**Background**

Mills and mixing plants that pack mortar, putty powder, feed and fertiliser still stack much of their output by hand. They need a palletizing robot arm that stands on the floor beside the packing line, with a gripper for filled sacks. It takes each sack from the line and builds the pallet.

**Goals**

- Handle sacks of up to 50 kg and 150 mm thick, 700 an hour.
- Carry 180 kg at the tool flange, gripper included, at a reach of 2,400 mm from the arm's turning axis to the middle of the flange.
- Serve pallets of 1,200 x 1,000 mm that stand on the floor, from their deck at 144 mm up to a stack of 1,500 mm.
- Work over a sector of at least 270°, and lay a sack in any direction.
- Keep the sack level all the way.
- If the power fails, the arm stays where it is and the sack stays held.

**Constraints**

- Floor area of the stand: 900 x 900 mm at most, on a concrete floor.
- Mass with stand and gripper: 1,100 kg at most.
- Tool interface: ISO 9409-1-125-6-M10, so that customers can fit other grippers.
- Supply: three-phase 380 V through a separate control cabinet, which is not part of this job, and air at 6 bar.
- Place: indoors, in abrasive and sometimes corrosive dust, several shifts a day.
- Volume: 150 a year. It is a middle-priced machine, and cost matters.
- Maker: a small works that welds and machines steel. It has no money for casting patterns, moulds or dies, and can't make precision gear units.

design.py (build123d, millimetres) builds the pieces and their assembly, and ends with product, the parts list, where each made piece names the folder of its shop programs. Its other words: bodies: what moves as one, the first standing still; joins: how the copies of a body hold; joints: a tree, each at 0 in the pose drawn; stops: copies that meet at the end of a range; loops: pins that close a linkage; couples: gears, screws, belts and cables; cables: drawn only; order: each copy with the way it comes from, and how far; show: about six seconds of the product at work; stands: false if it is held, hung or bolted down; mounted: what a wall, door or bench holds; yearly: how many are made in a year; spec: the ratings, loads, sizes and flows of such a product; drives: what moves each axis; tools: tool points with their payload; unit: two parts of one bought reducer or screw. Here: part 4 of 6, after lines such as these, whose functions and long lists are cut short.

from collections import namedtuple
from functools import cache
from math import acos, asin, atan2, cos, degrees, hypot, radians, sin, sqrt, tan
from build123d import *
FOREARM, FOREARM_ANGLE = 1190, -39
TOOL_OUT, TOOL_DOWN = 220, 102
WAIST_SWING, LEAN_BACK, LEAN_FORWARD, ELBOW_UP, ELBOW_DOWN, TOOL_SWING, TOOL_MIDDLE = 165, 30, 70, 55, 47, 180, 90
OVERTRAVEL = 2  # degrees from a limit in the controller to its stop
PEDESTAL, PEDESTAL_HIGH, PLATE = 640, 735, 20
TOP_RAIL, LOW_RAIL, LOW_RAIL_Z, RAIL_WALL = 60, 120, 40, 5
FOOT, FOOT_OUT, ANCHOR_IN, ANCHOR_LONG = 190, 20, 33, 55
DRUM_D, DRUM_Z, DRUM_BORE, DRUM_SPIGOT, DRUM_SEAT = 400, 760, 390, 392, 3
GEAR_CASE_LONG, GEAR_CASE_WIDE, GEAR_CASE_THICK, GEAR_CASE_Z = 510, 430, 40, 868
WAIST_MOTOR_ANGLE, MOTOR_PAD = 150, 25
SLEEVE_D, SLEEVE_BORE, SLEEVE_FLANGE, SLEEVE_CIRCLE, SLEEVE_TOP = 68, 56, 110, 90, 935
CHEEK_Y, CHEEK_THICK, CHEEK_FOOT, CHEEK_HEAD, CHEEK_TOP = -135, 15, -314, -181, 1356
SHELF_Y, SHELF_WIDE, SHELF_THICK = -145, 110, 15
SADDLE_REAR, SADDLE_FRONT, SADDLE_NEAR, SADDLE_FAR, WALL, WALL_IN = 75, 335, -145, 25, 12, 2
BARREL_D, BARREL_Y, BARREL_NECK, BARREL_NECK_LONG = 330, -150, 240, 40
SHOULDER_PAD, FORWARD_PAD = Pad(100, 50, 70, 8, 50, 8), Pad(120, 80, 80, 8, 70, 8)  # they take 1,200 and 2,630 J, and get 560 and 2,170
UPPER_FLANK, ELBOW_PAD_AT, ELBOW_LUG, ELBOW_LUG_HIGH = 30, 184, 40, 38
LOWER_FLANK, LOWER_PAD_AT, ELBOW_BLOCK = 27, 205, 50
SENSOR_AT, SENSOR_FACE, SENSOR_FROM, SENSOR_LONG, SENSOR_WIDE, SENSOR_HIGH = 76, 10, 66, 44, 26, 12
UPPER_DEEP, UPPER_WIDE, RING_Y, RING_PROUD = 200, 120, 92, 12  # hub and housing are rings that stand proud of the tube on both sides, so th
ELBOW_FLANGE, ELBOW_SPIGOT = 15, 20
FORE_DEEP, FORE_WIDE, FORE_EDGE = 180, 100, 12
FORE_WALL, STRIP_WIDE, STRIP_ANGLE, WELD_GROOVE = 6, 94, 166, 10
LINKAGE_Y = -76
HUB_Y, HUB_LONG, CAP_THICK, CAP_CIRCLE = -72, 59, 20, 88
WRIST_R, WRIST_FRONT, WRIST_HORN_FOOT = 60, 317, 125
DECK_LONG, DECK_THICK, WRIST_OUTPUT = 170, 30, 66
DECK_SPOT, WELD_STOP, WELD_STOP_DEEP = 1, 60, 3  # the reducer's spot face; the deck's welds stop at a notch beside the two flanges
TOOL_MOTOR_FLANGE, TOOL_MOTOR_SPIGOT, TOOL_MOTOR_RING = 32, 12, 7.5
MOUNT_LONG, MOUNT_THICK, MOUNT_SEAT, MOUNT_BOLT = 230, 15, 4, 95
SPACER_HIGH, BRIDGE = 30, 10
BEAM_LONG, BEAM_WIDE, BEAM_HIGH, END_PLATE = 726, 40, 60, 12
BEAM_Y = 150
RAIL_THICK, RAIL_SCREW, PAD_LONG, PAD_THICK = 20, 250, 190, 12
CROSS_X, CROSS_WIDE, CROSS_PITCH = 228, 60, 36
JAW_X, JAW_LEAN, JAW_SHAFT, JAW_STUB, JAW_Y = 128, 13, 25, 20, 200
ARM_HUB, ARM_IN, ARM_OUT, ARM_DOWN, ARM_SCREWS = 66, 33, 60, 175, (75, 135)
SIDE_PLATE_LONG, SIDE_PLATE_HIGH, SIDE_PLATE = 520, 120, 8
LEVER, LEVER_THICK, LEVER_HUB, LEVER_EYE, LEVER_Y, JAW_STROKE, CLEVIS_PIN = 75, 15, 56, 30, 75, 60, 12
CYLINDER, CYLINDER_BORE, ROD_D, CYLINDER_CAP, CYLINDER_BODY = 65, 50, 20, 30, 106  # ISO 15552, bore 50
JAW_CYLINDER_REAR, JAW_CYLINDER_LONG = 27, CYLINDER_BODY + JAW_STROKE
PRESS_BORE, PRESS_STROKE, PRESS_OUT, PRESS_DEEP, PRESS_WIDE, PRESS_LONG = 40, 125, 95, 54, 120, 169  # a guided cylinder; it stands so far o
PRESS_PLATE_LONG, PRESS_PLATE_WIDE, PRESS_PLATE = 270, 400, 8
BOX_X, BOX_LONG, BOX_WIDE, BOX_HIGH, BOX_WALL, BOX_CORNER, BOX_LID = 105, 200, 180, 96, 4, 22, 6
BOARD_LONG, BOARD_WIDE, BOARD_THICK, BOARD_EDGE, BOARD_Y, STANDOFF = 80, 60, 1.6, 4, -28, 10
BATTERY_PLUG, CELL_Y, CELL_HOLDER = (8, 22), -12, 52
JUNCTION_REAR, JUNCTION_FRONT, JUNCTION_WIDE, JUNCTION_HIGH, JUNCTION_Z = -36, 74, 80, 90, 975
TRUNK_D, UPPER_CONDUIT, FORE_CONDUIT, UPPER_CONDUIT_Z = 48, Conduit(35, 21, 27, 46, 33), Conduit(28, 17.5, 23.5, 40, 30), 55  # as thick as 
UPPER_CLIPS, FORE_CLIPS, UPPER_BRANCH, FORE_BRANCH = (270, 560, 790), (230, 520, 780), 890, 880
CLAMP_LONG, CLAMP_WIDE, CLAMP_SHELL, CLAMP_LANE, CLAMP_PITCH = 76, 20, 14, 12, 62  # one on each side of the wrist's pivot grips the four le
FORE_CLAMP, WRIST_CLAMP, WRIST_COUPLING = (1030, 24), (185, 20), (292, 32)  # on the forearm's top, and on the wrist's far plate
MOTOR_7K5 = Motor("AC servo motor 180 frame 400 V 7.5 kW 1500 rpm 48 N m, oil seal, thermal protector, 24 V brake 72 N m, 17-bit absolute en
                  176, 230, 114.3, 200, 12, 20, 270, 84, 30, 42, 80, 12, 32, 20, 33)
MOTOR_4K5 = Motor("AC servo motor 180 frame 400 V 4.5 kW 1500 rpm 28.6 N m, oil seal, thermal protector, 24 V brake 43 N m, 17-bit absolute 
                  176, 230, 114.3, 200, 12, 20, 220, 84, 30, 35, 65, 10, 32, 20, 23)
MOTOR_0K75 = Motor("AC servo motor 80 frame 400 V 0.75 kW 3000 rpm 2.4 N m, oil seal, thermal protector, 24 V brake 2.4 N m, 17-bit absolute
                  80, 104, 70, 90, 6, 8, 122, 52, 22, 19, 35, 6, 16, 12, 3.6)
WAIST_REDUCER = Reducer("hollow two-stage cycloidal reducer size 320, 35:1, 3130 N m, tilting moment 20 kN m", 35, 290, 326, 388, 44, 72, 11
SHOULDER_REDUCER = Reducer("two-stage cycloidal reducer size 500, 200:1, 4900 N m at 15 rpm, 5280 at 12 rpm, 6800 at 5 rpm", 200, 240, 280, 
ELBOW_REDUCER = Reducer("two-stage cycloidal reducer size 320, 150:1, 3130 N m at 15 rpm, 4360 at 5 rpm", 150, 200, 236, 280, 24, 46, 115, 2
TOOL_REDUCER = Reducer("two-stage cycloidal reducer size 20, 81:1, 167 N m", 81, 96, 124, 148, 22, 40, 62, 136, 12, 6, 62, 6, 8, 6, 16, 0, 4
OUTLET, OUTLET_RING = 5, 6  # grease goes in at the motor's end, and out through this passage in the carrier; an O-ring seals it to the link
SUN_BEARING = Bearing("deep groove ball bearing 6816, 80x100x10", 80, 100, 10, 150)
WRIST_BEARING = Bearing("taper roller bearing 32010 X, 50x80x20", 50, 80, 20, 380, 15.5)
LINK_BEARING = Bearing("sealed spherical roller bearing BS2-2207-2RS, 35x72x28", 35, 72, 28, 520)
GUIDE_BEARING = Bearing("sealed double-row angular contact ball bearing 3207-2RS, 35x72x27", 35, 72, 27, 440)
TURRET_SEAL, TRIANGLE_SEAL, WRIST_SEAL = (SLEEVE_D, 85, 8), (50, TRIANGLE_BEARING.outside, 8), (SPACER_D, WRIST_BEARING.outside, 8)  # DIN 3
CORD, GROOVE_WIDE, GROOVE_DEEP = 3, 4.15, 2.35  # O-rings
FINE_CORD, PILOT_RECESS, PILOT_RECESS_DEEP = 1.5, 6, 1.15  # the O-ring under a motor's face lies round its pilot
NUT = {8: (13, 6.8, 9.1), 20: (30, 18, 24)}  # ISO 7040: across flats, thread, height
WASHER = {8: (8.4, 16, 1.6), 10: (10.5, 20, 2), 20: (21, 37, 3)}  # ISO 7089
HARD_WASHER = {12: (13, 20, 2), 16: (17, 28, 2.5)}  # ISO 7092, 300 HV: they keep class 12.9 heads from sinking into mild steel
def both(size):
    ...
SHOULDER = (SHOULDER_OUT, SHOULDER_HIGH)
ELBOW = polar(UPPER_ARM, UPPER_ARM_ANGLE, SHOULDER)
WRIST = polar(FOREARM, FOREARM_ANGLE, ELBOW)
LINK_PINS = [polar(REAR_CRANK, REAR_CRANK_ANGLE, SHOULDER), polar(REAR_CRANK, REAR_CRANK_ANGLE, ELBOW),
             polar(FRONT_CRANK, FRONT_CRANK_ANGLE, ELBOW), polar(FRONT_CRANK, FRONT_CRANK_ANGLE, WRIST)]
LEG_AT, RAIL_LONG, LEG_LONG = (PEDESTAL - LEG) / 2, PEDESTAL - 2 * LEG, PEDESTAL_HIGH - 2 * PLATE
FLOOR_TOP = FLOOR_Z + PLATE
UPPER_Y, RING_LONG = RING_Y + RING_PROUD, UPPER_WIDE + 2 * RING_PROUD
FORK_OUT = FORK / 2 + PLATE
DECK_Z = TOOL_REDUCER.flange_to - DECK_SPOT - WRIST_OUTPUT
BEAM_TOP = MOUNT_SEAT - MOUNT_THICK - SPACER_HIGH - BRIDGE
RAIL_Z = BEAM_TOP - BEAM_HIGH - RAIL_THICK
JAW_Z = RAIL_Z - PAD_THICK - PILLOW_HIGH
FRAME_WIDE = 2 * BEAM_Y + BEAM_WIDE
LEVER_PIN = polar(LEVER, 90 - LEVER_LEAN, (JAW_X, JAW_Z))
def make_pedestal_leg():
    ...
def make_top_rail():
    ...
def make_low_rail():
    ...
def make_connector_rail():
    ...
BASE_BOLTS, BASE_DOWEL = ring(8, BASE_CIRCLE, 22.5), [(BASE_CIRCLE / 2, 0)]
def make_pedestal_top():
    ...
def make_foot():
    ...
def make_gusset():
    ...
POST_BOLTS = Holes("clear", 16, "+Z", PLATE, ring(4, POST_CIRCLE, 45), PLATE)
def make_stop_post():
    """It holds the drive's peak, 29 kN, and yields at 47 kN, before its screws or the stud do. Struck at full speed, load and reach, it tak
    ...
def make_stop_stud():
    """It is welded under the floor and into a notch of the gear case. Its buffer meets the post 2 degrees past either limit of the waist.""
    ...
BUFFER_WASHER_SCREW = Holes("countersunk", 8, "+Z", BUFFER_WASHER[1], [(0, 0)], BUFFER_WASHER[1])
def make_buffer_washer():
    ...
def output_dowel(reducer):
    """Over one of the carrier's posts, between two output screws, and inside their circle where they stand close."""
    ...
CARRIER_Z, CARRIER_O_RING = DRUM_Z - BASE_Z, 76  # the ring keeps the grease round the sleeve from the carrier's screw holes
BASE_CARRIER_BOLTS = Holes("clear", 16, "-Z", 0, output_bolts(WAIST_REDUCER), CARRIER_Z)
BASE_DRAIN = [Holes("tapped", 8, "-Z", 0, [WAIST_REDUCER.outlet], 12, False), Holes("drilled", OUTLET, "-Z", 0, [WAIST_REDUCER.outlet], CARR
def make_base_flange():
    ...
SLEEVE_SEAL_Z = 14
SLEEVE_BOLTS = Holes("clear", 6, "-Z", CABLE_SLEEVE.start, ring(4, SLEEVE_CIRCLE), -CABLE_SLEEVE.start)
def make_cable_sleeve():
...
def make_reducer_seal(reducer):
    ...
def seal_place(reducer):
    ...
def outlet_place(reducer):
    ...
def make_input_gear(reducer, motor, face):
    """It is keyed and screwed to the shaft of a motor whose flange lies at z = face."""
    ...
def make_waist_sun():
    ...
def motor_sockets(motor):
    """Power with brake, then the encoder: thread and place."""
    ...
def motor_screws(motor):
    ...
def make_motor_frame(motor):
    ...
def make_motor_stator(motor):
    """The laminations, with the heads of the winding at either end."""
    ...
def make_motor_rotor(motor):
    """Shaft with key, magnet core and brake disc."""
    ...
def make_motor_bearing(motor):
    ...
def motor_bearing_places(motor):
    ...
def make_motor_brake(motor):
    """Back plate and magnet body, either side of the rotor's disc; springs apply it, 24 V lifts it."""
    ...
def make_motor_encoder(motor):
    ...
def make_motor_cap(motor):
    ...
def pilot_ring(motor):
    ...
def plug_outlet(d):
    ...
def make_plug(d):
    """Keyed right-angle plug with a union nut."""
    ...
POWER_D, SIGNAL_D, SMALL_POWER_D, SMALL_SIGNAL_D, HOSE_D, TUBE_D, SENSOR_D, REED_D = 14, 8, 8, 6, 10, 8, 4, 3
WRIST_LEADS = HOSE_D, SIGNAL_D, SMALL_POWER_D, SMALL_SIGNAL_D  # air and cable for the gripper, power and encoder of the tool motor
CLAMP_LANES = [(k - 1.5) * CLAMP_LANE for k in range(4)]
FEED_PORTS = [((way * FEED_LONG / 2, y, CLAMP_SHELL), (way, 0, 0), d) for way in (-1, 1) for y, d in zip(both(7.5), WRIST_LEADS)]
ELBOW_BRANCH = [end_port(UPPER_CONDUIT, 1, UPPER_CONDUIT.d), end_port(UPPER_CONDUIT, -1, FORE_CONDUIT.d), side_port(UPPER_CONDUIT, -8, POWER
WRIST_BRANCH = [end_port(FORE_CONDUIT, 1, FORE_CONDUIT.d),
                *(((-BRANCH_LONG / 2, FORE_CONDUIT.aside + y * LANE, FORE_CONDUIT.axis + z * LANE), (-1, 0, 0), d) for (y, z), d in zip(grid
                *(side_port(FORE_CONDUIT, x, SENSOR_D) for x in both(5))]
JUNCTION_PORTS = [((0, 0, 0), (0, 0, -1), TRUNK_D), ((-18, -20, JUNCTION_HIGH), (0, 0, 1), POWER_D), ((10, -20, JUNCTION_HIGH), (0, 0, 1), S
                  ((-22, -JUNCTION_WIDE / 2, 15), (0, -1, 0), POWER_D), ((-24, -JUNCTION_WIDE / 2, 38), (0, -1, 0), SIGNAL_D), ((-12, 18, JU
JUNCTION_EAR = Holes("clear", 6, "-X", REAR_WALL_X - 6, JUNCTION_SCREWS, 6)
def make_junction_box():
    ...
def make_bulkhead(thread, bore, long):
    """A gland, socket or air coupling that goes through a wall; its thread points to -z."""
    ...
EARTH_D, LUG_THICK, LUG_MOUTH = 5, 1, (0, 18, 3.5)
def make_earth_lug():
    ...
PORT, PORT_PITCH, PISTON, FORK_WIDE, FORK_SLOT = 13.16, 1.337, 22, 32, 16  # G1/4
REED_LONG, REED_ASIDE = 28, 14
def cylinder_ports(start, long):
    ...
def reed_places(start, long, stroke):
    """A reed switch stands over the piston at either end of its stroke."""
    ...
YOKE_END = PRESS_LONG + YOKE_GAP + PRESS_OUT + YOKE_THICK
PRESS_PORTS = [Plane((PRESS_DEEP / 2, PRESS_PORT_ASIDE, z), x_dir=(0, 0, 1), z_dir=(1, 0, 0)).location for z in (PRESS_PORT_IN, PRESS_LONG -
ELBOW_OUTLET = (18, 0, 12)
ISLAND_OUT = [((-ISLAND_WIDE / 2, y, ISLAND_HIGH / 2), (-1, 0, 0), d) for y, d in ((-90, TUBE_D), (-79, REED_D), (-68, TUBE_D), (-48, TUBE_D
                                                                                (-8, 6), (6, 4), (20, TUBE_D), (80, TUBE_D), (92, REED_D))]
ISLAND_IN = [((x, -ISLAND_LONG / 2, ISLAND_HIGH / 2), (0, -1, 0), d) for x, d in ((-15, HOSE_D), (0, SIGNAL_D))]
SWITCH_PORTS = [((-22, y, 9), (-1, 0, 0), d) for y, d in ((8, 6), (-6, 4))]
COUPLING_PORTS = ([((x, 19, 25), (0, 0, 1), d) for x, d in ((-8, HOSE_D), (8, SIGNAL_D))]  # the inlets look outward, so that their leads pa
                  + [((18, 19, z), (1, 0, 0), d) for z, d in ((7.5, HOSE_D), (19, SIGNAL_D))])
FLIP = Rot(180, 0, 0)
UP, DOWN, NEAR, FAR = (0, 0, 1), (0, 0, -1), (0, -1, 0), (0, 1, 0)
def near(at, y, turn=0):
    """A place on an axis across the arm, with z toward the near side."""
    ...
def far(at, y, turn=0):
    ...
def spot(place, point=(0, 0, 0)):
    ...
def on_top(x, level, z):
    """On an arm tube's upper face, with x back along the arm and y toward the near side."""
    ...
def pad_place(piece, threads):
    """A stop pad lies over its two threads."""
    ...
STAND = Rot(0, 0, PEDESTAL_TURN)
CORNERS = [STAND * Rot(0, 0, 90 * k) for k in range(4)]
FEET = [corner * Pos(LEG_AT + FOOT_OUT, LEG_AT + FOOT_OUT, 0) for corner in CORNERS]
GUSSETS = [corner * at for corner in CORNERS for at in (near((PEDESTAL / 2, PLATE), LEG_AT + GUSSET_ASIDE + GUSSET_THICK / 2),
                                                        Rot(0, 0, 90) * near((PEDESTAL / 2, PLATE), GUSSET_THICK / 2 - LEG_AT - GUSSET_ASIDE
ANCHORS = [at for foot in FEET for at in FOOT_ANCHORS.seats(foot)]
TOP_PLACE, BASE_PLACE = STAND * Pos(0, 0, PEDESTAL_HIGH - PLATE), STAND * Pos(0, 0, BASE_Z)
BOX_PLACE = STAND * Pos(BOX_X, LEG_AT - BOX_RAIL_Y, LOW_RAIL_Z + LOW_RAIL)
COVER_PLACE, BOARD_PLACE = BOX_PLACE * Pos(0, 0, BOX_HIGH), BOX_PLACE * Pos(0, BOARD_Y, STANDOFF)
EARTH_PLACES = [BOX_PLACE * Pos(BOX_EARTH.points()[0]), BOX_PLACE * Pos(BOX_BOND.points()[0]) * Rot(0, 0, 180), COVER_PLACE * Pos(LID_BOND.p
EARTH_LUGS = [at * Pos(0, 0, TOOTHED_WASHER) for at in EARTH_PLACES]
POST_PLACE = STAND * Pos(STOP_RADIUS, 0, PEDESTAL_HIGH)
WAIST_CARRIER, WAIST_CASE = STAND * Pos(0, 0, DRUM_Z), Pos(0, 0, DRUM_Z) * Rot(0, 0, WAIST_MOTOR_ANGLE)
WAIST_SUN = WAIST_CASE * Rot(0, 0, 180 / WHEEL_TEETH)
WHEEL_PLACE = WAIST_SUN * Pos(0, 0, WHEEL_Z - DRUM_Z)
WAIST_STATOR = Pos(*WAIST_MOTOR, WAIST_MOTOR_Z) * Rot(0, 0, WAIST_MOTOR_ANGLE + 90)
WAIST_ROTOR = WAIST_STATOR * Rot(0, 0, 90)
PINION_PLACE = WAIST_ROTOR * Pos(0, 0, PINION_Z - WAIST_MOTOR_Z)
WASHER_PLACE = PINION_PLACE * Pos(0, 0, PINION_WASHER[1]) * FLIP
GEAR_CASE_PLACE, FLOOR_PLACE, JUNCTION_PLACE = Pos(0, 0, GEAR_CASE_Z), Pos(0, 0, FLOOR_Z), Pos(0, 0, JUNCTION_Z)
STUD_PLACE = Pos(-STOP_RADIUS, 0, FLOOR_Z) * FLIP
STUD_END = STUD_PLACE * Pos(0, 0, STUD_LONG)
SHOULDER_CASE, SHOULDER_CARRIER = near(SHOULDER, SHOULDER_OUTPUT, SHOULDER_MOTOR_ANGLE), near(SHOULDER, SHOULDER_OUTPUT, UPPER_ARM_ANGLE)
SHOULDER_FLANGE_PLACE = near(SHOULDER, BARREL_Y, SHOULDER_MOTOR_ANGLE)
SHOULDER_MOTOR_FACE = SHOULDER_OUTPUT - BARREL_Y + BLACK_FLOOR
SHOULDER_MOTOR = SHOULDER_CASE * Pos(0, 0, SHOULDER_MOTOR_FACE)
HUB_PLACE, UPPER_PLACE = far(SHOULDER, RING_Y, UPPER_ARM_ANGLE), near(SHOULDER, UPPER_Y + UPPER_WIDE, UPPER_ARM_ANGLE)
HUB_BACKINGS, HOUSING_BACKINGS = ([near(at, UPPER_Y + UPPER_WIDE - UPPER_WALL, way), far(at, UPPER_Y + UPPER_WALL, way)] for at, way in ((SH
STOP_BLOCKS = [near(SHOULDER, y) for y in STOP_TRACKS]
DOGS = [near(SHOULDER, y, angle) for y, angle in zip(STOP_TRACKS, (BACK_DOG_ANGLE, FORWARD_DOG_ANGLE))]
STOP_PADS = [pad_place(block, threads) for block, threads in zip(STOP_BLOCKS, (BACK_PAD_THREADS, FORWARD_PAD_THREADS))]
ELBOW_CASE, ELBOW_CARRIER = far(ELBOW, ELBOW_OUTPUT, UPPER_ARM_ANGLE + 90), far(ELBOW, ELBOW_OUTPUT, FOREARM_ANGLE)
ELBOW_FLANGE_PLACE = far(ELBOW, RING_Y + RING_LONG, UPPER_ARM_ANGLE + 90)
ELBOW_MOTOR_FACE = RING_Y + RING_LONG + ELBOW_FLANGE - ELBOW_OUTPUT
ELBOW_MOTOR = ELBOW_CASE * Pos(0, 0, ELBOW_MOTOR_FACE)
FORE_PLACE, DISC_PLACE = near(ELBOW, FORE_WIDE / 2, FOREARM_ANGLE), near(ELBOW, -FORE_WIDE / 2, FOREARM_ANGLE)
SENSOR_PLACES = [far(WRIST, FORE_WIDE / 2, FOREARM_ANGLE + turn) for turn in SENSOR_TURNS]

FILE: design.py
ELBOW_BLOCK_PLACE = near(ELBOW, UPPER_Y, FOREARM_ANGLE - ELBOW_DOWN - OVERTRAVEL - LOWER_FLANK) * Pos(LOWER_PAD_AT, -ELBOW_BLOCK / 2, 0)
ELBOW_LUG_PLACE = near(ELBOW, RING_Y, FOREARM_ANGLE + ELBOW_UP + OVERTRAVEL + UPPER_FLANK) * Rot(-90, 0, 0) * Pos(0, 0, -ELBOW_LUG / 2)
TRIANGLE_HUB_PLACE, HUB_CAP_PLACE = near(ELBOW, HUB_Y), near(ELBOW, HUB_Y - HUB_LONG)
TRIANGLE_BEARINGS = [DISC_PLACE * Pos(0, 0, TRUNNION_SEAT), DISC_PLACE * Pos(0, 0, TRUNNION_NUT) * FLIP]
PINS = [near(at, LINKAGE_Y - PLATE) for at in LINK_PINS]
PIN_BACKS = [far(at, LINKAGE_Y) for at in LINK_PINS]
GUIDE_PINS, SWIVEL_PINS = PINS[::3], PINS[1:3]
LINK_CAPS = [pin * Pos(0, 0, PIN_SEAT + bearing.wide) for pin, bearing in zip(PINS, (GUIDE_BEARING, LINK_BEARING, LINK_BEARING, GUIDE_BEARING))]
LINK_Y = LINKAGE_Y - PLATE - PIN_SEAT - LINK_BEARING.wide / 2

WRIST_PLATE_PLACE = near(WRIST, FORK_OUT)
WRIST_PADS = [pad_place(WRIST_PLATE_PLACE, threads) for threads in WRIST_PAD_THREADS]
WRIST_BEARINGS = [far(WRIST, -SPACER_FROM), near(WRIST, SPACER_FROM)]
WRIST_SEALS = [near(WRIST, -SPACER_FROM - 1), far(WRIST, SPACER_FROM + 1)]
TOOL_AXIS = Pos(WRIST[0] + TOOL_OUT, 0, WRIST[1])
TOOL_CASE, DECK_PLACE, HAND = TOOL_AXIS * Pos(0, 0, -WRIST_OUTPUT), TOOL_AXIS * Pos(0, 0, DECK_Z), TOOL_AXIS * Pos(0, 0, -TOOL_DOWN)
TOOL_FLANGE_PLACE = DECK_PLACE * Pos(0, 0, DECK_THICK)
TOOL_MOTOR_FACE = TOOL_REDUCER.flange_to - DECK_SPOT + DECK_THICK + TOOL_MOTOR_FLANGE
TOOL_INPUT = TOOL_CASE * Rot(0, 0, 90)
TOOL_MOTOR = TOOL_INPUT * Pos(0, 0, TOOL_MOTOR_FACE)
WRIST_WALL_PLACE = Plane((WRIST[0] + WRIST_FRONT - WALL, 0, WRIST[1]), x_dir=(0, 1, 0), z_dir=(1, 0, 0)).location


def plug_places(motor, place, turn):
    return [place * at * Rot(0, 0, turn) for _, at in motor_sockets(motor)]


WAIST_PLUGS, SHOULDER_PLUGS = plug_places(MOTOR_4K5, WAIST_STATOR, 30), plug_places(MOTOR_7K5, SHOULDER_MOTOR, 0)
ELBOW_PLUGS, TOOL_PLUGS = plug_places(MOTOR_4K5, ELBOW_MOTOR, 180), plug_places(MOTOR_0K75, TOOL_MOTOR, 180)
UPPER_CLIP_PLACES = [UPPER_PLACE * on_top(*p) for p in UPPER_CLIP_HOLES.points()]
FORE_CLIP_PLACES = [FORE_PLACE * on_top(*p) for p in FORE_CLIP_HOLES.points()]
CLAMP_PLACES = [at * Pos(0, 0, CLAMP_SHELL) for at in (FORE_PLACE * on_top(FORE_CLAMP[0], FORE_DEEP / 2, FORE_CLAMP[1]) * Rot(0, 0, 180), WRIST_PLATE_PLACE * Pos(WRIST_CLAMP) * Rot(0, 0, -90) * FLIP)]
FEED_PLACE = WRIST_PLATE_PLACE * Pos(WRIST_COUPLING) * FLIP
ELBOW_BRANCH_PLACE = UPPER_PLACE * on_top(UPPER_BRANCH, UPPER_DEEP / 2, UPPER_BRANCH_HOLES.at[0][1])
WRIST_BRANCH_PLACE = FORE_PLACE * on_top(FORE_BRANCH, FORE_DEEP / 2, FORE_BRANCH_HOLES.at[0][1])

SIDES = [HAND, HAND * Rot(0, 0, 180)]  # the front jaw's, then the rear jaw's
MOUNT_PLACE, BRIDGE_PLACE = HAND * Pos(0, 0, MOUNT_SEAT - MOUNT_THICK), HAND * Pos(0, 0, BEAM_TOP)
RAILS = [HAND * Pos(0, y, RAIL_Z) for y in both(BEAM_Y)]
SPACERS = [HAND * Pos(0, y, BEAM_TOP + BRIDGE) for y in both(BEAM_Y)]
END_PLATES = [side * Plane((BEAM_LONG / 2, 0, BEAM_TOP - BEAM_HIGH / 2), x_dir=(0, 1, 0), z_dir=(1, 0, 0)).location for side in SIDES]
CROSS_PLATES = [side * Rot(0, 0, 180) * Pos(CROSS_X, 0, BEAM_TOP) for side in SIDES]
SWITCH_PLACE, ISLAND_PLACE = (plate * Pos(0, 0, BRIDGE) for plate in CROSS_PLATES)
HOSE_BRACKET_PLACE = HAND * near((0, BEAM_TOP - BEAM_HIGH), -FRAME_WIDE / 2)
COUPLING_PLACE = HOSE_BRACKET_PLACE * Pos(HOSE_BRACKET_CLIP.points()[0])
SLOT_NUTS = ([at * Pos(0, 0, -BRIDGE) for plate in CROSS_PLATES for at in (plate * Pos(p) for p in CROSS_SCREWS.points())]
             + [rail * Pos(x, y, RAIL_THICK) * FLIP for rail in RAILS for x, y in RAIL_SCREWS.at] + [HOSE_BRACKET_PLACE * Pos(x, y, 0) for x, y in HOSE_BRACKET_SCREWS.at])
JAWS = [side * near((JAW_X, JAW_Z), 0, JAW_LEAN) for side in SIDES]
PILLOWS = [side * Pos(JAW_X, 0, JAW_Z) * Rot(0, 0, turn) * near((0, 0), BEAM_Y) for side in SIDES for turn in (0, 180)]
ARMS = [jaw * Pos(0, 0, z) for jaw in JAWS for z in (JAW_Y, -JAW_Y - PLATE)]
ARM_ENDS = [jaw * at for jaw in JAWS for at in (Pos(0, 0, JAW_Y + PLATE), FLIP * Pos(0, 0, JAW_Y + PLATE))]
LEVERS = [jaw * Pos(0, 0, LEVER_Y - LEVER_THICK / 2) for jaw in JAWS]
SIDE_PLATES = [jaw * Plane((ARM_IN, SIDE_PLATE_HIGH / 2 - ARM_DOWN, 0), x_dir=(0, 0, 1), z_dir=(-1, 0, 0)).location for jaw in JAWS]
FINGER_BARS = [jaw * Pos(ARM_MIDDLE, -ARM_DOWN, 0) * Rot(90, 0, 0) for jaw in JAWS]
JAW_CYLINDERS = [side * Plane((-CROSS_X, -LEVER_Y, LEVER_PIN[1]), x_dir=UP, z_dir=(1, 0, 0)).location for side in SIDES]
CLEVIS_PINS = [side * near((x, LEVER_PIN[1]), FORK_WIDE / 2 - LEVER_Y) for side in SIDES for x in (-CROSS_X, LEVER_PIN[0])]
PRESS_CYLINDER = BRIDGE_PLACE * Rot(0, 180, 0)
PRESS_PLATE_PLACE = BRIDGE_PLACE * Pos(0, 0, -YOKE_END - PRESS_PLATE)
AIR_ELBOWS = ([cylinder * port * Rot(0, 0, turn) for cylinder, turns in zip(JAW_CYLINDERS, ((-30, 0), (0, 180))) for port, turn in zip(cylinder_ports(JAW_CYLINDER_REAR, JAW_CYLINDER_LONG), turns)]
              + [PRESS_CYLINDER * port * Rot(0, 0, turn) for port, turn in zip(PRESS_PORTS, (0, -90))])


# ======== Cables and air lines ========

def run(body, place, d, *corners):
    """A stretch that moves with one body: straight from corner to corner, and rounded at each as widely as there is room, up to twelve diameters."""
    points = [Vector(spot(place, corner)) for corner in corners]
    ways = [(b - a).normalized() for a, b in zip(points, points[1:])]
    turns = [0, *(radians(u.get_angle(v)) for u, v in zip(ways, ways[1:])), 0]
    room = [(b - a).length / (tan(p / 2) + tan(q / 2) + 1e-9) for a, b, p, q in zip(points, points[1:], turns, turns[1:])]
    path = [(points[0], ways[0])]
    for corner, u, v, turn, before, after in zip(points[1:], ways, ways[1:], turns[1:], room, room[1:]):
        radius, steps, inward = min(before, after, 12 * d), 1 + int(degrees(turn) / 46), (v - u * u.dot(v)).normalized()
        start = corner - u * radius * tan(turn / 2)
        path += [(start + u * radius * sin(a) + inward * radius * (1 - cos(a)), u * cos(a) + inward * sin(a)) for a in (turn * k / steps for k in range(steps + 1))]
    path.append((points[-1], ways[-1]))
    return [[body, [round(c, 2) for c in at], [round(c, 4) for c in way]] for k, (at, way) in enumerate(path) if k == 0 or (at - path[k - 1][0]).length > 2]


def cable(d, finish, *stretches):
    """Between two stretches it hangs free."""
    return {"d": d, "finish": finish, "through": [point for body, place, *corners in stretches for point in run(body, place, d, *corners)]}


def port(place, fitting, out=0, frame=Location()):
    """A point on the axis of a gland or tube fitting."""
    at, way, _ = fitting
    return spot(frame.inverse() * place, tuple(Vector(at) + Vector(way) * out))


def lead(plug, d, out=0, frame=Location()):
    """A point on the axis of a plug's outlet."""
    return port(plug, (plug_outlet(d), (1, 0, 0), d), out, frame)


def to_port(place, fitting, out, frame=Location()):
    return port(place, fitting, out, frame), port(place, fitting, 0, frame)


def to_plug(plug, d, out, frame=Location()):
    return lead(plug, d, out, frame), lead(plug, d, 0, frame)


WORLD, PIVOT, SHEATH, YELLOW, TUBE = Location(), Pos(WRIST[0], 0, WRIST[1]), "black rubber", "#c9b83a rubber", "light grey rubber"
GLAND_Y, TRUNK_Z = LEG_AT - BOX_RAIL_Y - BOX_LONG / 2, LOW_RAIL_Z + LOW_RAIL + BOX_PORT_Z
UPPER_LINE, FORE_LINE = (UPPER_DEEP / 2 + UPPER_CONDUIT.axis, UPPER_CONDUIT_Z), (FORE_DEEP / 2 + FORE_CONDUIT.axis, FORE_WIDE / 2)
ELBOW_LEVEL = spot(HAND.inverse() * AIR_ELBOWS[0], ELBOW_OUTLET)[2]
EARTH, BACKUP_Z, EARTH_Z = "#8fae2a rubber", BOX_SIGNAL.at[0][1] - 9.2 - STANDOFF, BOX_PORT_Z - 12.5


def in_box(d, socket, to_x, to_z):
    """The cores of one socket, bound together on their way into the trunk."""
    x, z = socket.at[0]
    return cable(d, SHEATH, ("base", BOX_PLACE, (x, BOX_LONG / 2, z), (x, 60, z), (to_x, -45, to_z), (to_x, 8 - BOX_LONG / 2, to_z)))


def to_lug(k, out):
    return to_port(EARTH_LUGS[k], (LUG_MOUTH, FAR, EARTH_D), out, BOX_PLACE)


def from_junction(k, out):
    return to_port(JUNCTION_PLACE, JUNCTION_PORTS[k], out)[::-1]


def over_pivot(k, *end):
    """From the distributor through the forearm's clamp, which aims it across the arm; then in a free loop, outside the wrist's stop, to the clamp on the wrist."""
    along, level, lane, out = FORE_CLAMP[0] + CLAMP_LANES[k], FORE_DEEP / 2 + CLAMP_SHELL, WRIST_CLAMP[1] - CLAMP_LANES[k], FORK_OUT + CLAMP_SHELL
    mouth, bend = to_port(WRIST_BRANCH_PLACE, WRIST_BRANCH[k + 1], 18, FORE_PLACE)[::-1]
    sweep = 80 + CLAMP_LANE * k
    return (("forearm", FORE_PLACE, mouth, bend, (along - 55 - CLAMP_LANE * k, bend[1], sweep), (along, level, sweep), (along, level, 0)),
            ("wrist", PIVOT, (-20, 220 - 18 * k, lane + 50 + 9 * k), (0, 275 - 18 * k, lane), (125, out, lane), (WRIST_CLAMP[0] + 22, out, lane), *end))


def to_tool_motor(k, d, out):
    """Round the outside of hose and cable, and over the wrist plate."""
    mouth = lead(TOOL_PLUGS[k], d, 0, PIVOT)
    return (out, FORK_OUT + 50, WRIST_CLAMP[1] - CLAMP_LANES[k + 2]), (out, FORK_OUT + 40, mouth[2] - 30), (out, mouth[1], mouth[2]), mouth


def to_sensor(k):
    """Down the forearm's far face, beneath the sweep of the wrist's pads."""
    tail = ((-SENSOR_FROM - SENSOR_LONG, 0, SENSOR_HIGH / 2), (-1, 0, 0), SENSOR_D)
    mouth, bend = to_port(WRIST_BRANCH_PLACE, WRIST_BRANCH[k + 5], 38, FORE_PLACE)[::-1]
    return cable(SENSOR_D, SHEATH, ("forearm", FORE_PLACE, mouth, bend, (bend[0] + 40, -50 * k, -SENSOR_HIGH / 2), *to_port(SENSOR_PLACES[k], tail, 50, FORE_PLACE)))


def from_island(k, finish, out, *corners):
    """Across the gripper."""
    return cable(ISLAND_OUT[k][2], finish, ("gripper", HAND, *to_port(ISLAND_PLACE, ISLAND_OUT[k], out, HAND)[::-1], *corners))


def to_cylinder(k, finish, body, lane, *end):
    """From the valve island, down beneath the bridge, to a cylinder that rocks."""
    mouth, bend = to_port(ISLAND_PLACE, ISLAND_OUT[k], 35, HAND)[::-1]
    return cable(ISLAND_OUT[k][2], finish, ("gripper", HAND, mouth, bend, (132, lane, end[-1][2]), (112, lane, end[-1][2])), (body, HAND, *end))


def to_elbow(k, out):
    return to_port(AIR_ELBOWS[k], (ELBOW_OUTLET, (1, 0, 0), TUBE_D), out, HAND)


JAW_REEDS = [[cylinder * Pos(CYLINDER / 2 + 2.2, REED_ASIDE, z) for z in reed_places(JAW_CYLINDER_REAR, JAW_CYLINDER_LONG, JAW_STROKE)] for cylinder in JAW_CYLINDERS]
PRESS_REEDS = [PRESS_CYLINDER * Pos(-PRESS_DEEP / 2 - 2.2, REED_ASIDE, z) for z in reed_places(0, PRESS_LONG, PRESS_STROKE)]


def to_reed(reed, out):
    way = 1 if out > 0 else -1
    return to_port(reed, ((0, 0, way * REED_LONG / 2), (0, 0, way), REED_D), abs(out), HAND)


def between_reeds(body, reeds):
    """A cylinder's lead has four cores, and goes on from one switch to the other."""
    return cable(REED_D, SHEATH, (body, HAND, to_reed(reeds[0], 1)[1], to_reed(reeds[1], -1)[1]))


HARNESS = [
    in_box(18, BOX_POWER, -10, 48), in_box(15, BOX_SIGNAL, 10, 44), in_box(HOSE_D, BOX_AIR, 3, 64),
    cable(REED_D, SHEATH, ("base", BOARD_PLACE, (*BATTERY_PLUG, BOARD_THICK), (*BATTERY_PLUG, BACKUP_Z), (BOX_SIGNAL.at[0][0], 70, BACKUP_Z), (BOX_SIGNAL.at[0][0], BOX_LONG / 2 - BOARD_Y, BACKUP_Z))),
    cable(EARTH_D, EARTH, ("base", BOX_PLACE, *to_lug(0, 10)[::-1], (BOX_POWER.at[0][0], 75, EARTH_Z), (BOX_POWER.at[0][0], BOX_LONG / 2, EARTH_Z))),
    cable(EARTH_D, EARTH, ("base", BOX_PLACE, *to_lug(1, 50)[::-1], (78, -43, 50), (78, 43, 50), *to_lug(2, 50))),
    cable(TRUNK_D, SHEATH, ("base", STAND, (BOX_X, GLAND_Y + 8, TRUNK_Z), (BOX_X, -200, TRUNK_Z), (-280, -200, 200), (-280, 135, 200), (35, 50, 170), (70, 0, 450), (0, 0, 600), (0, 0, 700)),
          ("turret", WORLD, (0, 0, JUNCTION_Z - 25), (0, 0, JUNCTION_Z))),
    cable(POWER_D, SHEATH, ("turret", WORLD, *from_junction(1, 125), *to_plug(WAIST_PLUGS[0], MOTOR_4K5.power, 85))),
    cable(SIGNAL_D, SHEATH, ("turret", WORLD, *from_junction(2, 150), *to_plug(WAIST_PLUGS[1], MOTOR_4K5.signal, 110))),
    cable(POWER_D, SHEATH, ("turret", WORLD, *from_junction(3, 35), (-45, -150, 972), (-15, -270, 940), (70, -345, 985), *to_plug(SHOULDER_PLUGS[0], MOTOR_7K5.power, 75))),
    cable(SIGNAL_D, SHEATH, ("turret", WORLD, *from_junction(4, 42), (-60, -150, 990), (-40, -285, 935), (70, -385, 965), *to_plug(SHOULDER_PLUGS[1], MOTOR_7K5.signal, 90))),
    cable(UPPER_CONDUIT.d, SHEATH, ("turret", WORLD, *from_junction(5, 190), (-230, 18, 1255), (-230, 217, 1385), (-110, 202, 1385)),
          ("upper arm", UPPER_PLACE, (UPPER_CLIPS[0] - 60, *UPPER_LINE), (UPPER_CLIPS[-1] + 20, *UPPER_LINE), *to_port(ELBOW_BRANCH_PLACE, ELBOW_BRANCH[0], 20, UPPER_PLACE))),
    cable(POWER_D, SHEATH, ("upper arm", UPPER_PLACE, *to_port(ELBOW_BRANCH_PLACE, ELBOW_BRANCH[2], 150, UPPER_PLACE)[::-1], *to_plug(ELBOW_PLUGS[0], MOTOR_4K5.power, 120, UPPER_PLACE))),
    cable(SIGNAL_D, SHEATH, ("upper arm", UPPER_PLACE, *to_port(ELBOW_BRANCH_PLACE, ELBOW_BRANCH[3], 190, UPPER_PLACE)[::-1], *to_plug(ELBOW_PLUGS[1], MOTOR_4K5.signal, 150, UPPER_PLACE))),
    cable(FORE_CONDUIT.d, SHEATH, ("upper arm", UPPER_PLACE, *to_port(ELBOW_BRANCH_PLACE, ELBOW_BRANCH[1], 70, UPPER_PLACE)[::-1], (1110, 290, 120), (1225, 150, 162)),
          ("forearm", FORE_PLACE, (0, 150, 30), (130, *FORE_LINE), (FORE_CLIPS[-1] + 18, *FORE_LINE), *to_port(WRIST_BRANCH_PLACE, WRIST_BRANCH[0], 16, FORE_PLACE))),
    to_sensor(0), to_sensor(1),
    *[cable(WRIST_LEADS[k], SHEATH, *over_pivot(k, *to_port(FEED_PLACE, FEED_PORTS[k], 25, PIVOT))) for k in range(2)],
    cable(SMALL_POWER_D, SHEATH, *over_pivot(2, *to_tool_motor(0, MOTOR_0K75.power, 275))),
    cable(SMALL_SIGNAL_D, SHEATH, *over_pivot(3, *to_tool_motor(1, MOTOR_0K75.signal, 290))),
    *[cable(WRIST_LEADS[k], YELLOW, ("wrist", PIVOT, *to_port(FEED_PLACE, FEED_PORTS[k + 2], out - WRIST_COUPLING[0], PIVOT)[::-1], (out, back, 0), (out - 150, back - 70, -30)),
            ("gripper", HAND, *to_port(COUPLING_PLACE, COUPLING_PORTS[k], 15, HAND)))
      for k, (out, back) in enumerate(((600, -215), (575, -180)))],
    *[cable(d, finish, ("gripper", HAND, *to_port(COUPLING_PLACE, COUPLING_PORTS[k + 2], 60, HAND)[::-1], (x, y - 3, -19), *to_port(ISLAND_PLACE, ISLAND_IN[k], 25, HAND)))
      for k, (d, finish, x, y) in enumerate(((HOSE_D, YELLOW, 190, -180), (SIGNAL_D, SHEATH, 210, -194)))],
    to_cylinder(0, TUBE, "front cylinder", -100, (0, -100, ELBOW_LEVEL), *to_elbow(0, 32)),
    to_cylinder(1, SHEATH, "front cylinder", -89, *to_reed(JAW_REEDS[0][1], 60)),
    to_cylinder(2, TUBE, "front cylinder", -LEVER_Y, *to_elbow(1, 20)),
    from_island(3, TUBE, 35, (168, -48, -95), (98, -45, -150), (70, 92, -170), (-45, 92, -170), *to_elbow(4, 55)),

    from_island(4, TUBE, 30, (173, -27, -110), (100, -20, -160), (85, 92, -204), *to_elbow(5, 50)),
    from_island(5, SHEATH, 30, (138, -16, ELBOW_LEVEL), (70, REED_ASIDE, ELBOW_LEVEL), to_port(PRESS_REEDS[0], ((-1.8, 0, 0), (-1, 0, 0), REED_D), 0, HAND)[1]),
    between_reeds("front cylinder", JAW_REEDS[0]), between_reeds("rear cylinder", JAW_REEDS[1]), between_reeds("gripper", PRESS_REEDS),
    from_island(6, TUBE, 60, *to_port(SWITCH_PLACE, SWITCH_PORTS[0], 60, HAND)), from_island(7, SHEATH, 60, *to_port(SWITCH_PLACE, SWITCH_PORTS[1], 60, HAND)),
    cable(TUBE_D, TUBE, ("gripper", HAND, *to_port(ISLAND_PLACE, ISLAND_OUT[8], 69, HAND)[::-1], (134, 47, -48)), ("rear cylinder", HAND, (144, 67, -61), *to_elbow(2, 14))),
    cable(TUBE_D, TUBE, ("gripper", HAND, *to_port(ISLAND_PLACE, ISLAND_OUT[9], 40, HAND)[::-1], (128, 78, ELBOW_LEVEL), (110, 78, ELBOW_LEVEL)), ("rear cylinder", HAND, *to_elbow(3, 10))),
    cable(REED_D, SHEATH, ("gripper", HAND, *to_port(ISLAND_PLACE, ISLAND_OUT[10], 16, HAND)[::-1], (187, 92, -52)), ("rear cylinder", HAND, *to_reed(JAW_REEDS[1][0], -10))),
]

if __name__ == "__main__":
    foot = make_foot()
    pedestal_leg = make_pedestal_leg()
    low_rail = make_low_rail()
    top_rail = make_top_rail()
    gusset = make_gusset()
    saddle = make_saddle()
    hub_backing = make_hub_backing()
    housing_backing = make_housing_backing()
    triangle_cup_ring = make_triangle_cup_ring()
    wrist_cup_ring = make_wrist_cup_ring()
    link_eye = make_link_eye()
    guide_eye = make_guide_eye()
    circlip = make_circlip(LINK_BEARING)
    link_pin = make_link_pin()
    link_cap = make_link_cap()
    wrist_circlip = make_circlip(WRIST_BEARING)
    spacer_block = make_spacer_block()
    gripper_beam = make_gripper_beam()
    gripper_rail = make_gripper_rail()
    end_plate = make_end_plate()
    cross_plate = make_cross_plate()
    cylinder_bracket = make_cylinder_bracket()
    bearing_pad = make_bearing_pad()
    jaw_shaft = make_jaw_shaft()
    jaw_lever = make_jaw_lever()
    swing_arm = make_swing_arm()
    arm_washer = make_end_washer()
    side_plate = make_side_plate()
    finger_bar = make_finger_bar()
    finger = make_finger()

    assembly = Compound(children=[
        # ---- Pedestal
        *[at * foot for at in FEET],  # Foot
        *[corner * Pos(LEG_AT, LEG_AT, PLATE) * Rot(0, 0, 180) * pedestal_leg for corner in CORNERS],  # Pedestal leg
        CORNERS[0] * Pos(0, LEG_AT, LOW_RAIL_Z) * make_connector_rail(),  # Connector rail-1
        *[corner * Pos(0, LEG_AT, LOW_RAIL_Z) * low_rail for corner in CORNERS[1:]],  # Low rail
        *[corner * Pos(0, LEG_AT, PEDESTAL_HIGH - PLATE - TOP_RAIL) * top_rail for corner in CORNERS],  # Top rail
        *[at * gusset for at in GUSSETS],  # Gusset
        TOP_PLACE * make_pedestal_top(),  # Pedestal top-1
        POST_PLACE * make_stop_post(),  # Stop post-1
        *[at * make_cap_screw(16, 35) for at in POST_BOLTS.seats(POST_PLACE)],  # Post screw
        *[at * Pos(0, 0, -PLATE) * make_dowel(20, ANCHOR_LONG) for at in ANCHORS],  # Anchor stud
        *[at * make_washer(20) for at in ANCHORS],  # Washer M20
        *[at * Pos(0, 0, WASHER[20][2]) * make_nut(20, *NUT[20]) for at in ANCHORS],  # Locknut M20
        # ---- Connector box
        BOX_PLACE * make_connector_box(),  # Connector box-1
        COVER_PLACE * make_box_cover(),  # Box cover-1
        COVER_PLACE * make_box_gasket(),  # Box gasket-1
        BOARD_PLACE * make_battery_board(),  # Battery board-1
        *[at * make_cap_screw(3, 6) for at in BOARD_HOLES.seats(BOARD_PLACE)],  # Board screw
        *[at * make_cap_screw(6, 12) for at in BOX_FEET.seats(BOX_PLACE)],  # Box screw
        *[at * make_toothed_washer() for at in EARTH_PLACES],  # Toothed washer
        *[at * make_earth_lug() for at in EARTH_LUGS],  # Earth lug
        *[at * Pos(0, 0, LUG_THICK) * make_cap_screw(6, 12) for at in EARTH_LUGS],  # Earth screw
        *[at * make_cap_screw(6, 16) for at in LID_SCREWS.seats(COVER_PLACE)],  # Cover screw
        BOX_GLAND.seats(BOX_PLACE)[0] * make_bulkhead(63, TRUNK_D + 0.6, 24),  # Trunk gland-1
        BOX_GLAND.seats(BOX_PLACE)[0] * Pos(0, 0, -BOX_WALL) * FLIP * make_nut(63, 70, 6),  # Panel nut M63-1
        BOX_POWER.seats(BOX_PLACE)[0] * make_bulkhead(50, 32, 20),  # Power socket-1
        BOX_POWER.seats(BOX_PLACE)[0] * Pos(0, 0, -BOX_WALL) * FLIP * make_nut(50, 56, 5),  # Panel nut M50-1
        BOX_SIGNAL.seats(BOX_PLACE)[0] * make_bulkhead(32, 22, 20),  # Signal socket-1
        BOX_SIGNAL.seats(BOX_PLACE)[0] * Pos(0, 0, -BOX_WALL) * FLIP * make_nut(32, 38, 5),  # Panel nut M32-1
        BOX_AIR.seats(BOX_PLACE)[0] * make_bulkhead(16, HOSE_D + 0.6, 16),  # Air inlet-1
        BOX_AIR.seats(BOX_PLACE)[0] * Pos(0, 0, -BOX_WALL) * FLIP * make_nut(16, 22, 5),  # Panel nut M16-1
        # ---- Waist
        BASE_PLACE * make_base_flange(),  # Base flange-1
        BASE_PLACE * make_cable_sleeve(),  # Cable sleeve-1
        BASE_PLACE * Pos(0, 0, SLEEVE_SEAL_Z) * make_o_ring(SLEEVE_D - 4.5),  # Sleeve O-ring-1
        BASE_PLACE * Pos(0, 0, CARRIER_Z - GROOVE_DEEP + CORD / 2) * make_o_ring(CARRIER_O_RING),  # Carrier O-ring-1
        *[at * make_cap_screw(6, 20) for at in SLEEVE_BOLTS.seats(BASE_PLACE)],  # Sleeve screw
        *[TOP_PLACE * Pos(at) * FLIP * make_cap_screw(20, 40) for at in BASE_BOLTS],  # Base screw
        BASE_PLACE * Pos(*BASE_DOWEL[0], -14) * make_dowel(12, 28),  # Dowel 12-1
        *[at * make_washer(16) for at in BASE_CARRIER_BOLTS.seats(BASE_PLACE)],  # Hard washer M16
        *[at * make_cap_screw(16, 55) for at in BASE_CARRIER_BOLTS.seats(BASE_PLACE, HARD_WASHER[16][2])],  # Waist carrier screw
        WAIST_CARRIER * outlet_place(WAIST_REDUCER) * make_o_ring(OUTLET_RING, FINE_CORD),  # Outlet O-ring-1
        WAIST_CARRIER * Pos(*output_dowel(WAIST_REDUCER)[0], -13) * make_dowel(12, 28),  # Dowel 12-2
        WAIST_CASE * make_reducer_case(WAIST_REDUCER),  # Waist reducer case-1
        *[WAIST_CASE * at * make_main_bearing(WAIST_REDUCER) for at in main_bearing_places(WAIST_REDUCER)],  # Waist main bearing
        WAIST_CASE * seal_place(WAIST_REDUCER) * make_reducer_seal(WAIST_REDUCER),  # Waist reducer seal-1
        WAIST_CARRIER * make_reducer_carrier(WAIST_REDUCER),  # Waist carrier-1
        *[WAIST_CARRIER * at * make_reducer_disc(WAIST_REDUCER) for at in disc_places(WAIST_REDUCER)],  # Waist cycloid disc
        *[WAIST_CARRIER * Pos(at) * make_reducer_crank(WAIST_REDUCER) for at in crank_places(WAIST_REDUCER)],  # Waist crank
        WAIST_CASE * Pos(0, 0, case_o_ring(WAIST_REDUCER)) * make_o_ring(WAIST_REDUCER.spigot - 5),  # Waist case O-ring-1
        WAIST_SUN * make_waist_sun(),  # Waist sun-1
        WAIST_CARRIER * Pos(0, 0, stack(WAIST_REDUCER)[5] - SUN_BEARING.wide) * make_ball_inner(SUN_BEARING),  # Sun pilot inner ring-1
        WAIST_CARRIER * Pos(0, 0, stack(WAIST_REDUCER)[5] - SUN_BEARING.wide) * make_ball_race((SUN_BEARING.bore + SUN_BEARING.outside) / 2, SUN_BEARING.outside, SUN_BEARING.wide),  # Sun pilot outer ring-1
        FLOOR_PLACE * make_ball_inner(SUN_BEARING),  # Sun bearing inner ring-1
        FLOOR_PLACE * make_ball_race((SUN_BEARING.bore + SUN_BEARING.outside) / 2, SUN_BEARING.outside, SUN_BEARING.wide),  # Sun bearing outer ring-1
        WHEEL_PLACE * make_waist_wheel(),  # Waist wheel-1
        *[at * make_cap_screw(8, 20) for at in WHEEL_BOLTS.seats(WHEEL_PLACE)],  # Wheel screw
        WAIST_CASE * make_drum(),  # Drum-1
        GEAR_CASE_PLACE * Pos(0, 0, DRUM_SEAT + GROOVE_DEEP - CORD / 2) * make_o_ring(DRUM_O_RING),  # Drum O-ring-1
        *[at * make_cap_screw(16, 90) for at in reducer_case_holes(WAIST_REDUCER).seats(WAIST_CASE)],  # Waist case screw
        WAIST_STATOR * make_motor_frame(MOTOR_4K5),  # Waist motor frame-1
        WAIST_STATOR * make_motor_stator(MOTOR_4K5),  # Waist stator-1
        *[WAIST_STATOR * at * make_motor_bearing(MOTOR_4K5) for at in motor_bearing_places(MOTOR_4K5)],  # Waist motor bearing
        WAIST_STATOR * make_motor_brake(MOTOR_4K5),  # Waist brake-1
        WAIST_STATOR * make_motor_encoder(MOTOR_4K5),  # Waist encoder-1
        WAIST_STATOR * make_motor_cap(MOTOR_4K5),  # Waist encoder cap-1
        WAIST_ROTOR * make_motor_rotor(MOTOR_4K5),  # Waist rotor-1
        *[at * make_cap_screw(12, 40) for at in motor_screws(MOTOR_4K5).seats(WAIST_STATOR)],  # Waist motor screw
        WAIST_STATOR * Pos(0, 0, FINE_CORD / 2 - PILOT_RECESS_DEEP) * make_o_ring(pilot_ring(MOTOR_4K5), FINE_CORD),  # Motor O-ring-1
        WAIST_PLUGS[0] * make_plug(MOTOR_4K5.power),  # Power plug-1
        WAIST_PLUGS[1] * make_plug(MOTOR_4K5.signal),  # Encoder plug-1
        PINION_PLACE * make_waist_pinion(),  # Waist pinion-1
        WASHER_PLACE * make_end_washer(),  # End washer-1
        END_WASHER_SCREW.seats(WASHER_PLACE)[0] * make_countersunk_screw(8, 20),  # End screw-1
        FLOOR_PORTS.seats(FLOOR_PLACE)[0] * make_grease_nipple(8),  # Grease nipple-1
        FLOOR_PORTS.seats(FLOOR_PLACE)[1] * make_cap_screw(8, 12),  # Vent screw-1
        BASE_DRAIN[0].seats(BASE_PLACE)[0] * make_set_screw(8, 10),  # Drain plug-1
        Pos(0, 0, FLOOR_TOP - TURRET_SEAL[2]) * make_lip_seal(*TURRET_SEAL),  # Turret seal-1
        STUD_PLACE * make_stop_stud(),  # Stop stud-1
        STUD_PLACE * Pos(0, 0, GEAR_CASE_THICK) * make_buffer(),  # Buffer-1
        STUD_END * make_buffer_washer(),  # Buffer washer-1
        BUFFER_WASHER_SCREW.seats(STUD_END)[0] * make_countersunk_screw(8, 20),  # End screw-2
        # ---- Turret
        FLOOR_PLACE * make_turret_floor(),  # Turret floor-1
        GEAR_CASE_PLACE * make_gear_case(),  # Gear case-1
        WAIST_STATOR * Pos(0, 0, -MOTOR_PAD) * make_motor_pad(),  # Motor pad-1
        *[near(SHOULDER, y) * saddle for y in (SADDLE_NEAR + PLATE, SADDLE_FAR)],  # Saddle
        Plane((REAR_WALL_X, WALL_Y, FLOOR_TOP), x_dir=FAR, z_dir=(1, 0, 0)).location * make_rear_wall(),  # Rear wall-1
        Plane((FRONT_WALL_X, WALL_Y, FLOOR_TOP), x_dir=FAR, z_dir=(1, 0, 0)).location * make_front_wall(),  # Front wall-1
        SHOULDER_CASE * Pos(0, 0, SHOULDER_REDUCER.flange_to) * make_shoulder_barrel(),  # Shoulder barrel-1
        near(SHOULDER, CHEEK_Y + CHEEK_THICK) * make_cheek(),  # Cheek-1
        Pos(CHEEK_FOOT + WALL / sin(radians(RIB_ANGLE)), CHEEK_Y + CHEEK_THICK, FLOOR_TOP) * Rot(0, -RIB_ANGLE, 0) * make_cheek_rib(),  # Cheek rib-1
        near((CHEEK_HEAD, CHEEK_TOP + SHELF_THICK / 2), SHELF_Y + SHELF_WIDE / 2) * make_shelf(),  # Shelf-1
        near(SHOULDER, LINKAGE_Y) * make_horn(),  # Horn-1
        STOP_BLOCKS[0] * make_stop_block(),  # Stop block-1
        STOP_BLOCKS[1] * make_forward_block(),  # Forward block-1
        STOP_PADS[0] * make_stop_pad(SHOULDER_PAD),  # Stop pad-1
        STOP_PADS[1] * make_stop_pad(FORWARD_PAD),  # Forward pad-1
        *[at * make_cap_screw(8, 25) for pad, place in zip((SHOULDER_PAD, FORWARD_PAD), STOP_PADS) for at in pad_screws(pad).seats(place)],  # Stop pad screw
        JUNCTION_PLACE * make_junction_box(),  # Junction box-1
        *[at * make_cap_screw(6, 16) for at in JUNCTION_EAR.seats(JUNCTION_PLACE)],  # Junction screw
        # ---- Shoulder and upper arm
        SHOULDER_CASE * make_reducer_case(SHOULDER_REDUCER),  # Shoulder reducer case-1
        *[SHOULDER_CASE * at * make_main_bearing(SHOULDER_REDUCER) for at in main_bearing_places(SHOULDER_REDUCER)],  # Shoulder main bearing
        SHOULDER_CASE * seal_place(SHOULDER_REDUCER) * make_reducer_seal(SHOULDER_REDUCER),  # Shoulder reducer seal-1
        SHOULDER_CARRIER * make_reducer_carrier(SHOULDER_REDUCER),  # Shoulder carrier-1
        *[SHOULDER_CARRIER * at * make_reducer_disc(SHOULDER_REDUCER) for at in disc_places(SHOULDER_REDUCER)],  # Shoulder cycloid disc
        *[SHOULDER_CARRIER * Pos(at) * make_reducer_crank(SHOULDER_REDUCER) for at in crank_places(SHOULDER_REDUCER)],  # Shoulder crank
        SHOULDER_CASE * Pos(0, 0, case_o_ring(SHOULDER_REDUCER)) * make_o_ring(SHOULDER_REDUCER.spigot - 5),  # Shoulder case O-ring-1
        *[at * make_cap_screw(12, 50) for at in reducer_case_holes(SHOULDER_REDUCER).seats(SHOULDER_CASE)],  # Shoulder case screw
        SHOULDER_FLANGE_PLACE * make_shoulder_motor_flange(),  # Shoulder motor flange-1
        SHOULDER_FLANGE_PLACE * Pos(0, 0, SHOULDER_FLANGE.start / 2) * make_o_ring(BARREL_NECK - 5),  # Shoulder flange O-ring-1
        *[at * make_cap_screw(10, 30) for at in SHOULDER_FLANGE_HOLES[0].seats(SHOULDER_FLANGE_PLACE)],  # Shoulder flange screw
        SHOULDER_FLANGE_HOLES[2].seats(SHOULDER_FLANGE_PLACE)[0] * make_grease_nipple(8),  # Grease nipple-2
        SHOULDER_MOTOR * make_motor_frame(MOTOR_7K5),  # Shoulder motor frame-1
        SHOULDER_MOTOR * make_motor_stator(MOTOR_7K5),  # Shoulder stator-1
        *[SHOULDER_MOTOR * at * make_motor_bearing(MOTOR_7K5) for at in motor_bearing_places(MOTOR_7K5)],  # Shoulder motor bearing
        SHOULDER_MOTOR * make_motor_brake(MOTOR_7K5),  # Shoulder brake-1
        SHOULDER_MOTOR * make_motor_encoder(MOTOR_7K5),  # Shoulder encoder-1
        SHOULDER_MOTOR * make_motor_cap(MOTOR_7K5),  # Shoulder encoder cap-1
        SHOULDER_MOTOR * make_motor_rotor(MOTOR_7K5),  # Shoulder rotor-1
        *[at * make_cap_screw(12, 40) for at in motor_screws(MOTOR_7K5).seats(SHOULDER_MOTOR)],  # Shoulder motor screw
        SHOULDER_MOTOR * Pos(0, 0, FINE_CORD / 2 - PILOT_RECESS_DEEP) * make_o_ring(pilot_ring(MOTOR_4K5), FINE_CORD),  # Motor O-ring-2
        SHOULDER_PLUGS[0] * make_plug(MOTOR_4K5.power),  # Power plug-2
        SHOULDER_PLUGS[1] * make_plug(MOTOR_4K5.signal),  # Encoder plug-2
        SHOULDER_CASE * make_input_gear(SHOULDER_REDUCER, MOTOR_7K5, SHOULDER_MOTOR_FACE),  # Shoulder input gear-1
        SHOULDER_CASE * Pos(0, 0, stack(SHOULDER_REDUCER)[5] + 2) * FLIP * make_cap_screw(8, 80),  # Shoulder gear screw-1
        HUB_PLACE * make_shoulder_hub(),  # Shoulder hub-1
        UPPER_PLACE * make_upper_arm_tube(),  # Upper arm tube-1
        *[at * hub_backing for at in HUB_BACKINGS],  # Hub backing
        *[at * housing_backing for at in HOUSING_BACKINGS],  # Housing backing
        ELBOW_CASE * Pos(0, 0, ELBOW_REDUCER.flange_to) * make_elbow_housing(),  # Elbow housing-1
        DOGS[0] * make_stop_dog(),  # Stop dog-1
        DOGS[1] * make_forward_dog(),  # Forward dog-1
        ELBOW_BLOCK_PLACE * make_elbow_stop_block(),  # Elbow stop block-1
        ELBOW_LUG_PLACE * make_elbow_stop_lug(),  # Elbow stop lug-1
        *[at * make_washer(16) for at in HUB_BOLTS.seats(HUB_PLACE)],  # Hard washer M16
        *[at * make_cap_screw(16, 50) for at in HUB_BOLTS.seats(HUB_PLACE, HARD_WASHER[16][2])],  # Shoulder carrier screw
        SHOULDER_CARRIER * outlet_place(SHOULDER_REDUCER) * make_o_ring(OUTLET_RING, FINE_CORD),  # Outlet O-ring-2
        HUB_DRAIN[0].seats(HUB_PLACE, -0.5)[0] * make_set_screw(8, 10),  # Drain plug-2
        SHOULDER_CARRIER * Pos(*output_dowel(SHOULDER_REDUCER)[0], -13) * make_dowel(12, 28),  # Dowel 12-3
        HUB_PLACE * Pos(0, 0, RING_LONG) * make_hub_cover(),  # Hub cover-1
        *[at * make_cap_screw(6, 12) for at in HUB_COVER_HOLES.seats(HUB_PLACE * Pos(0, 0, RING_LONG))],  # Hub cover screw
        # ---- Elbow and forearm
        ELBOW_CASE * make_reducer_case(ELBOW_REDUCER),  # Elbow reducer case-1
        *[ELBOW_CASE * at * make_main_bearing(ELBOW_REDUCER) for at in main_bearing_places(ELBOW_REDUCER)],  # Elbow main bearing
        ELBOW_CASE * seal_place(ELBOW_REDUCER) * make_reducer_seal(ELBOW_REDUCER),  # Elbow reducer seal-1
        ELBOW_CARRIER * make_reducer_carrier(ELBOW_REDUCER),  # Elbow carrier-1
        *[ELBOW_CARRIER * at * make_reducer_disc(ELBOW_REDUCER) for at in disc_places(ELBOW_REDUCER)],  # Elbow cycloid disc
        *[ELBOW_CARRIER * Pos(at) * make_reducer_crank(ELBOW_REDUCER) for at in crank_places(ELBOW_REDUCER)],  # Elbow crank
        ELBOW_CASE * Pos(0, 0, case_o_ring(ELBOW_REDUCER)) * make_o_ring(ELBOW_REDUCER.spigot - 5),  # Elbow case O-ring-1
        *[at * make_cap_screw(10, 40) for at in reducer_case_holes(ELBOW_REDUCER).seats(ELBOW_CASE)],  # Elbow case screw
        ELBOW_FLANGE_PLACE * make_elbow_motor_flange(),  # Elbow motor flange-1
        ELBOW_FLANGE_PLACE * Pos(0, 0, -ELBOW_SPIGOT / 2) * make_o_ring(ELBOW_REDUCER.spigot - 5),  # Elbow flange O-ring-1
        *[at * make_cap_screw(10, 30) for at in ELBOW_FLANGE_HOLES[0].seats(ELBOW_FLANGE_PLACE)],  # Elbow flange screw
        ELBOW_FLANGE_HOLES[2].seats(ELBOW_FLANGE_PLACE)[0] * make_grease_nipple(8),  # Grease nipple-3
        ELBOW_MOTOR * make_motor_frame(MOTOR_4K5),  # Elbow motor frame-1
        ELBOW_MOTOR * make_motor_stator(MOTOR_4K5),  # Elbow stator-1
        *[ELBOW_MOTOR * at * make_motor_bearing(MOTOR_4K5) for at in motor_bearing_places(MOTOR_4K5)],  # Elbow motor bearing

        ELBOW_MOTOR * make_motor_brake(MOTOR_4K5),  # Elbow brake-1
        ELBOW_MOTOR * make_motor_encoder(MOTOR_4K5),  # Elbow encoder-1
        ELBOW_MOTOR * make_motor_cap(MOTOR_4K5),  # Elbow encoder cap-1
        ELBOW_MOTOR * make_motor_rotor(MOTOR_4K5),  # Elbow rotor-1
        *[at * make_cap_screw(12, 40) for at in motor_screws(MOTOR_4K5).seats(ELBOW_MOTOR)],  # Elbow motor screw
        ELBOW_MOTOR * Pos(0, 0, FINE_CORD / 2 - PILOT_RECESS_DEEP) * make_o_ring(pilot_ring(MOTOR_4K5), FINE_CORD),  # Motor O-ring-3
        ELBOW_PLUGS[0] * make_plug(MOTOR_4K5.power),  # Power plug-3
        ELBOW_PLUGS[1] * make_plug(MOTOR_4K5.signal),  # Encoder plug-3
        ELBOW_CASE * make_input_gear(ELBOW_REDUCER, MOTOR_4K5, ELBOW_MOTOR_FACE),  # Elbow input gear-1
        ELBOW_CASE * Pos(0, 0, stack(ELBOW_REDUCER)[5] + 2) * FLIP * make_cap_screw(8, 60),  # Elbow gear screw-1
        FORE_PLACE * make_forearm_head(),  # Forearm head-1
        FORE_PLACE * make_forearm_tube(),  # Forearm tube-1
        near(WRIST, 0, FOREARM_ANGLE - STRIP_ANGLE / 2) * make_nose_strip(),  # Nose strip-1
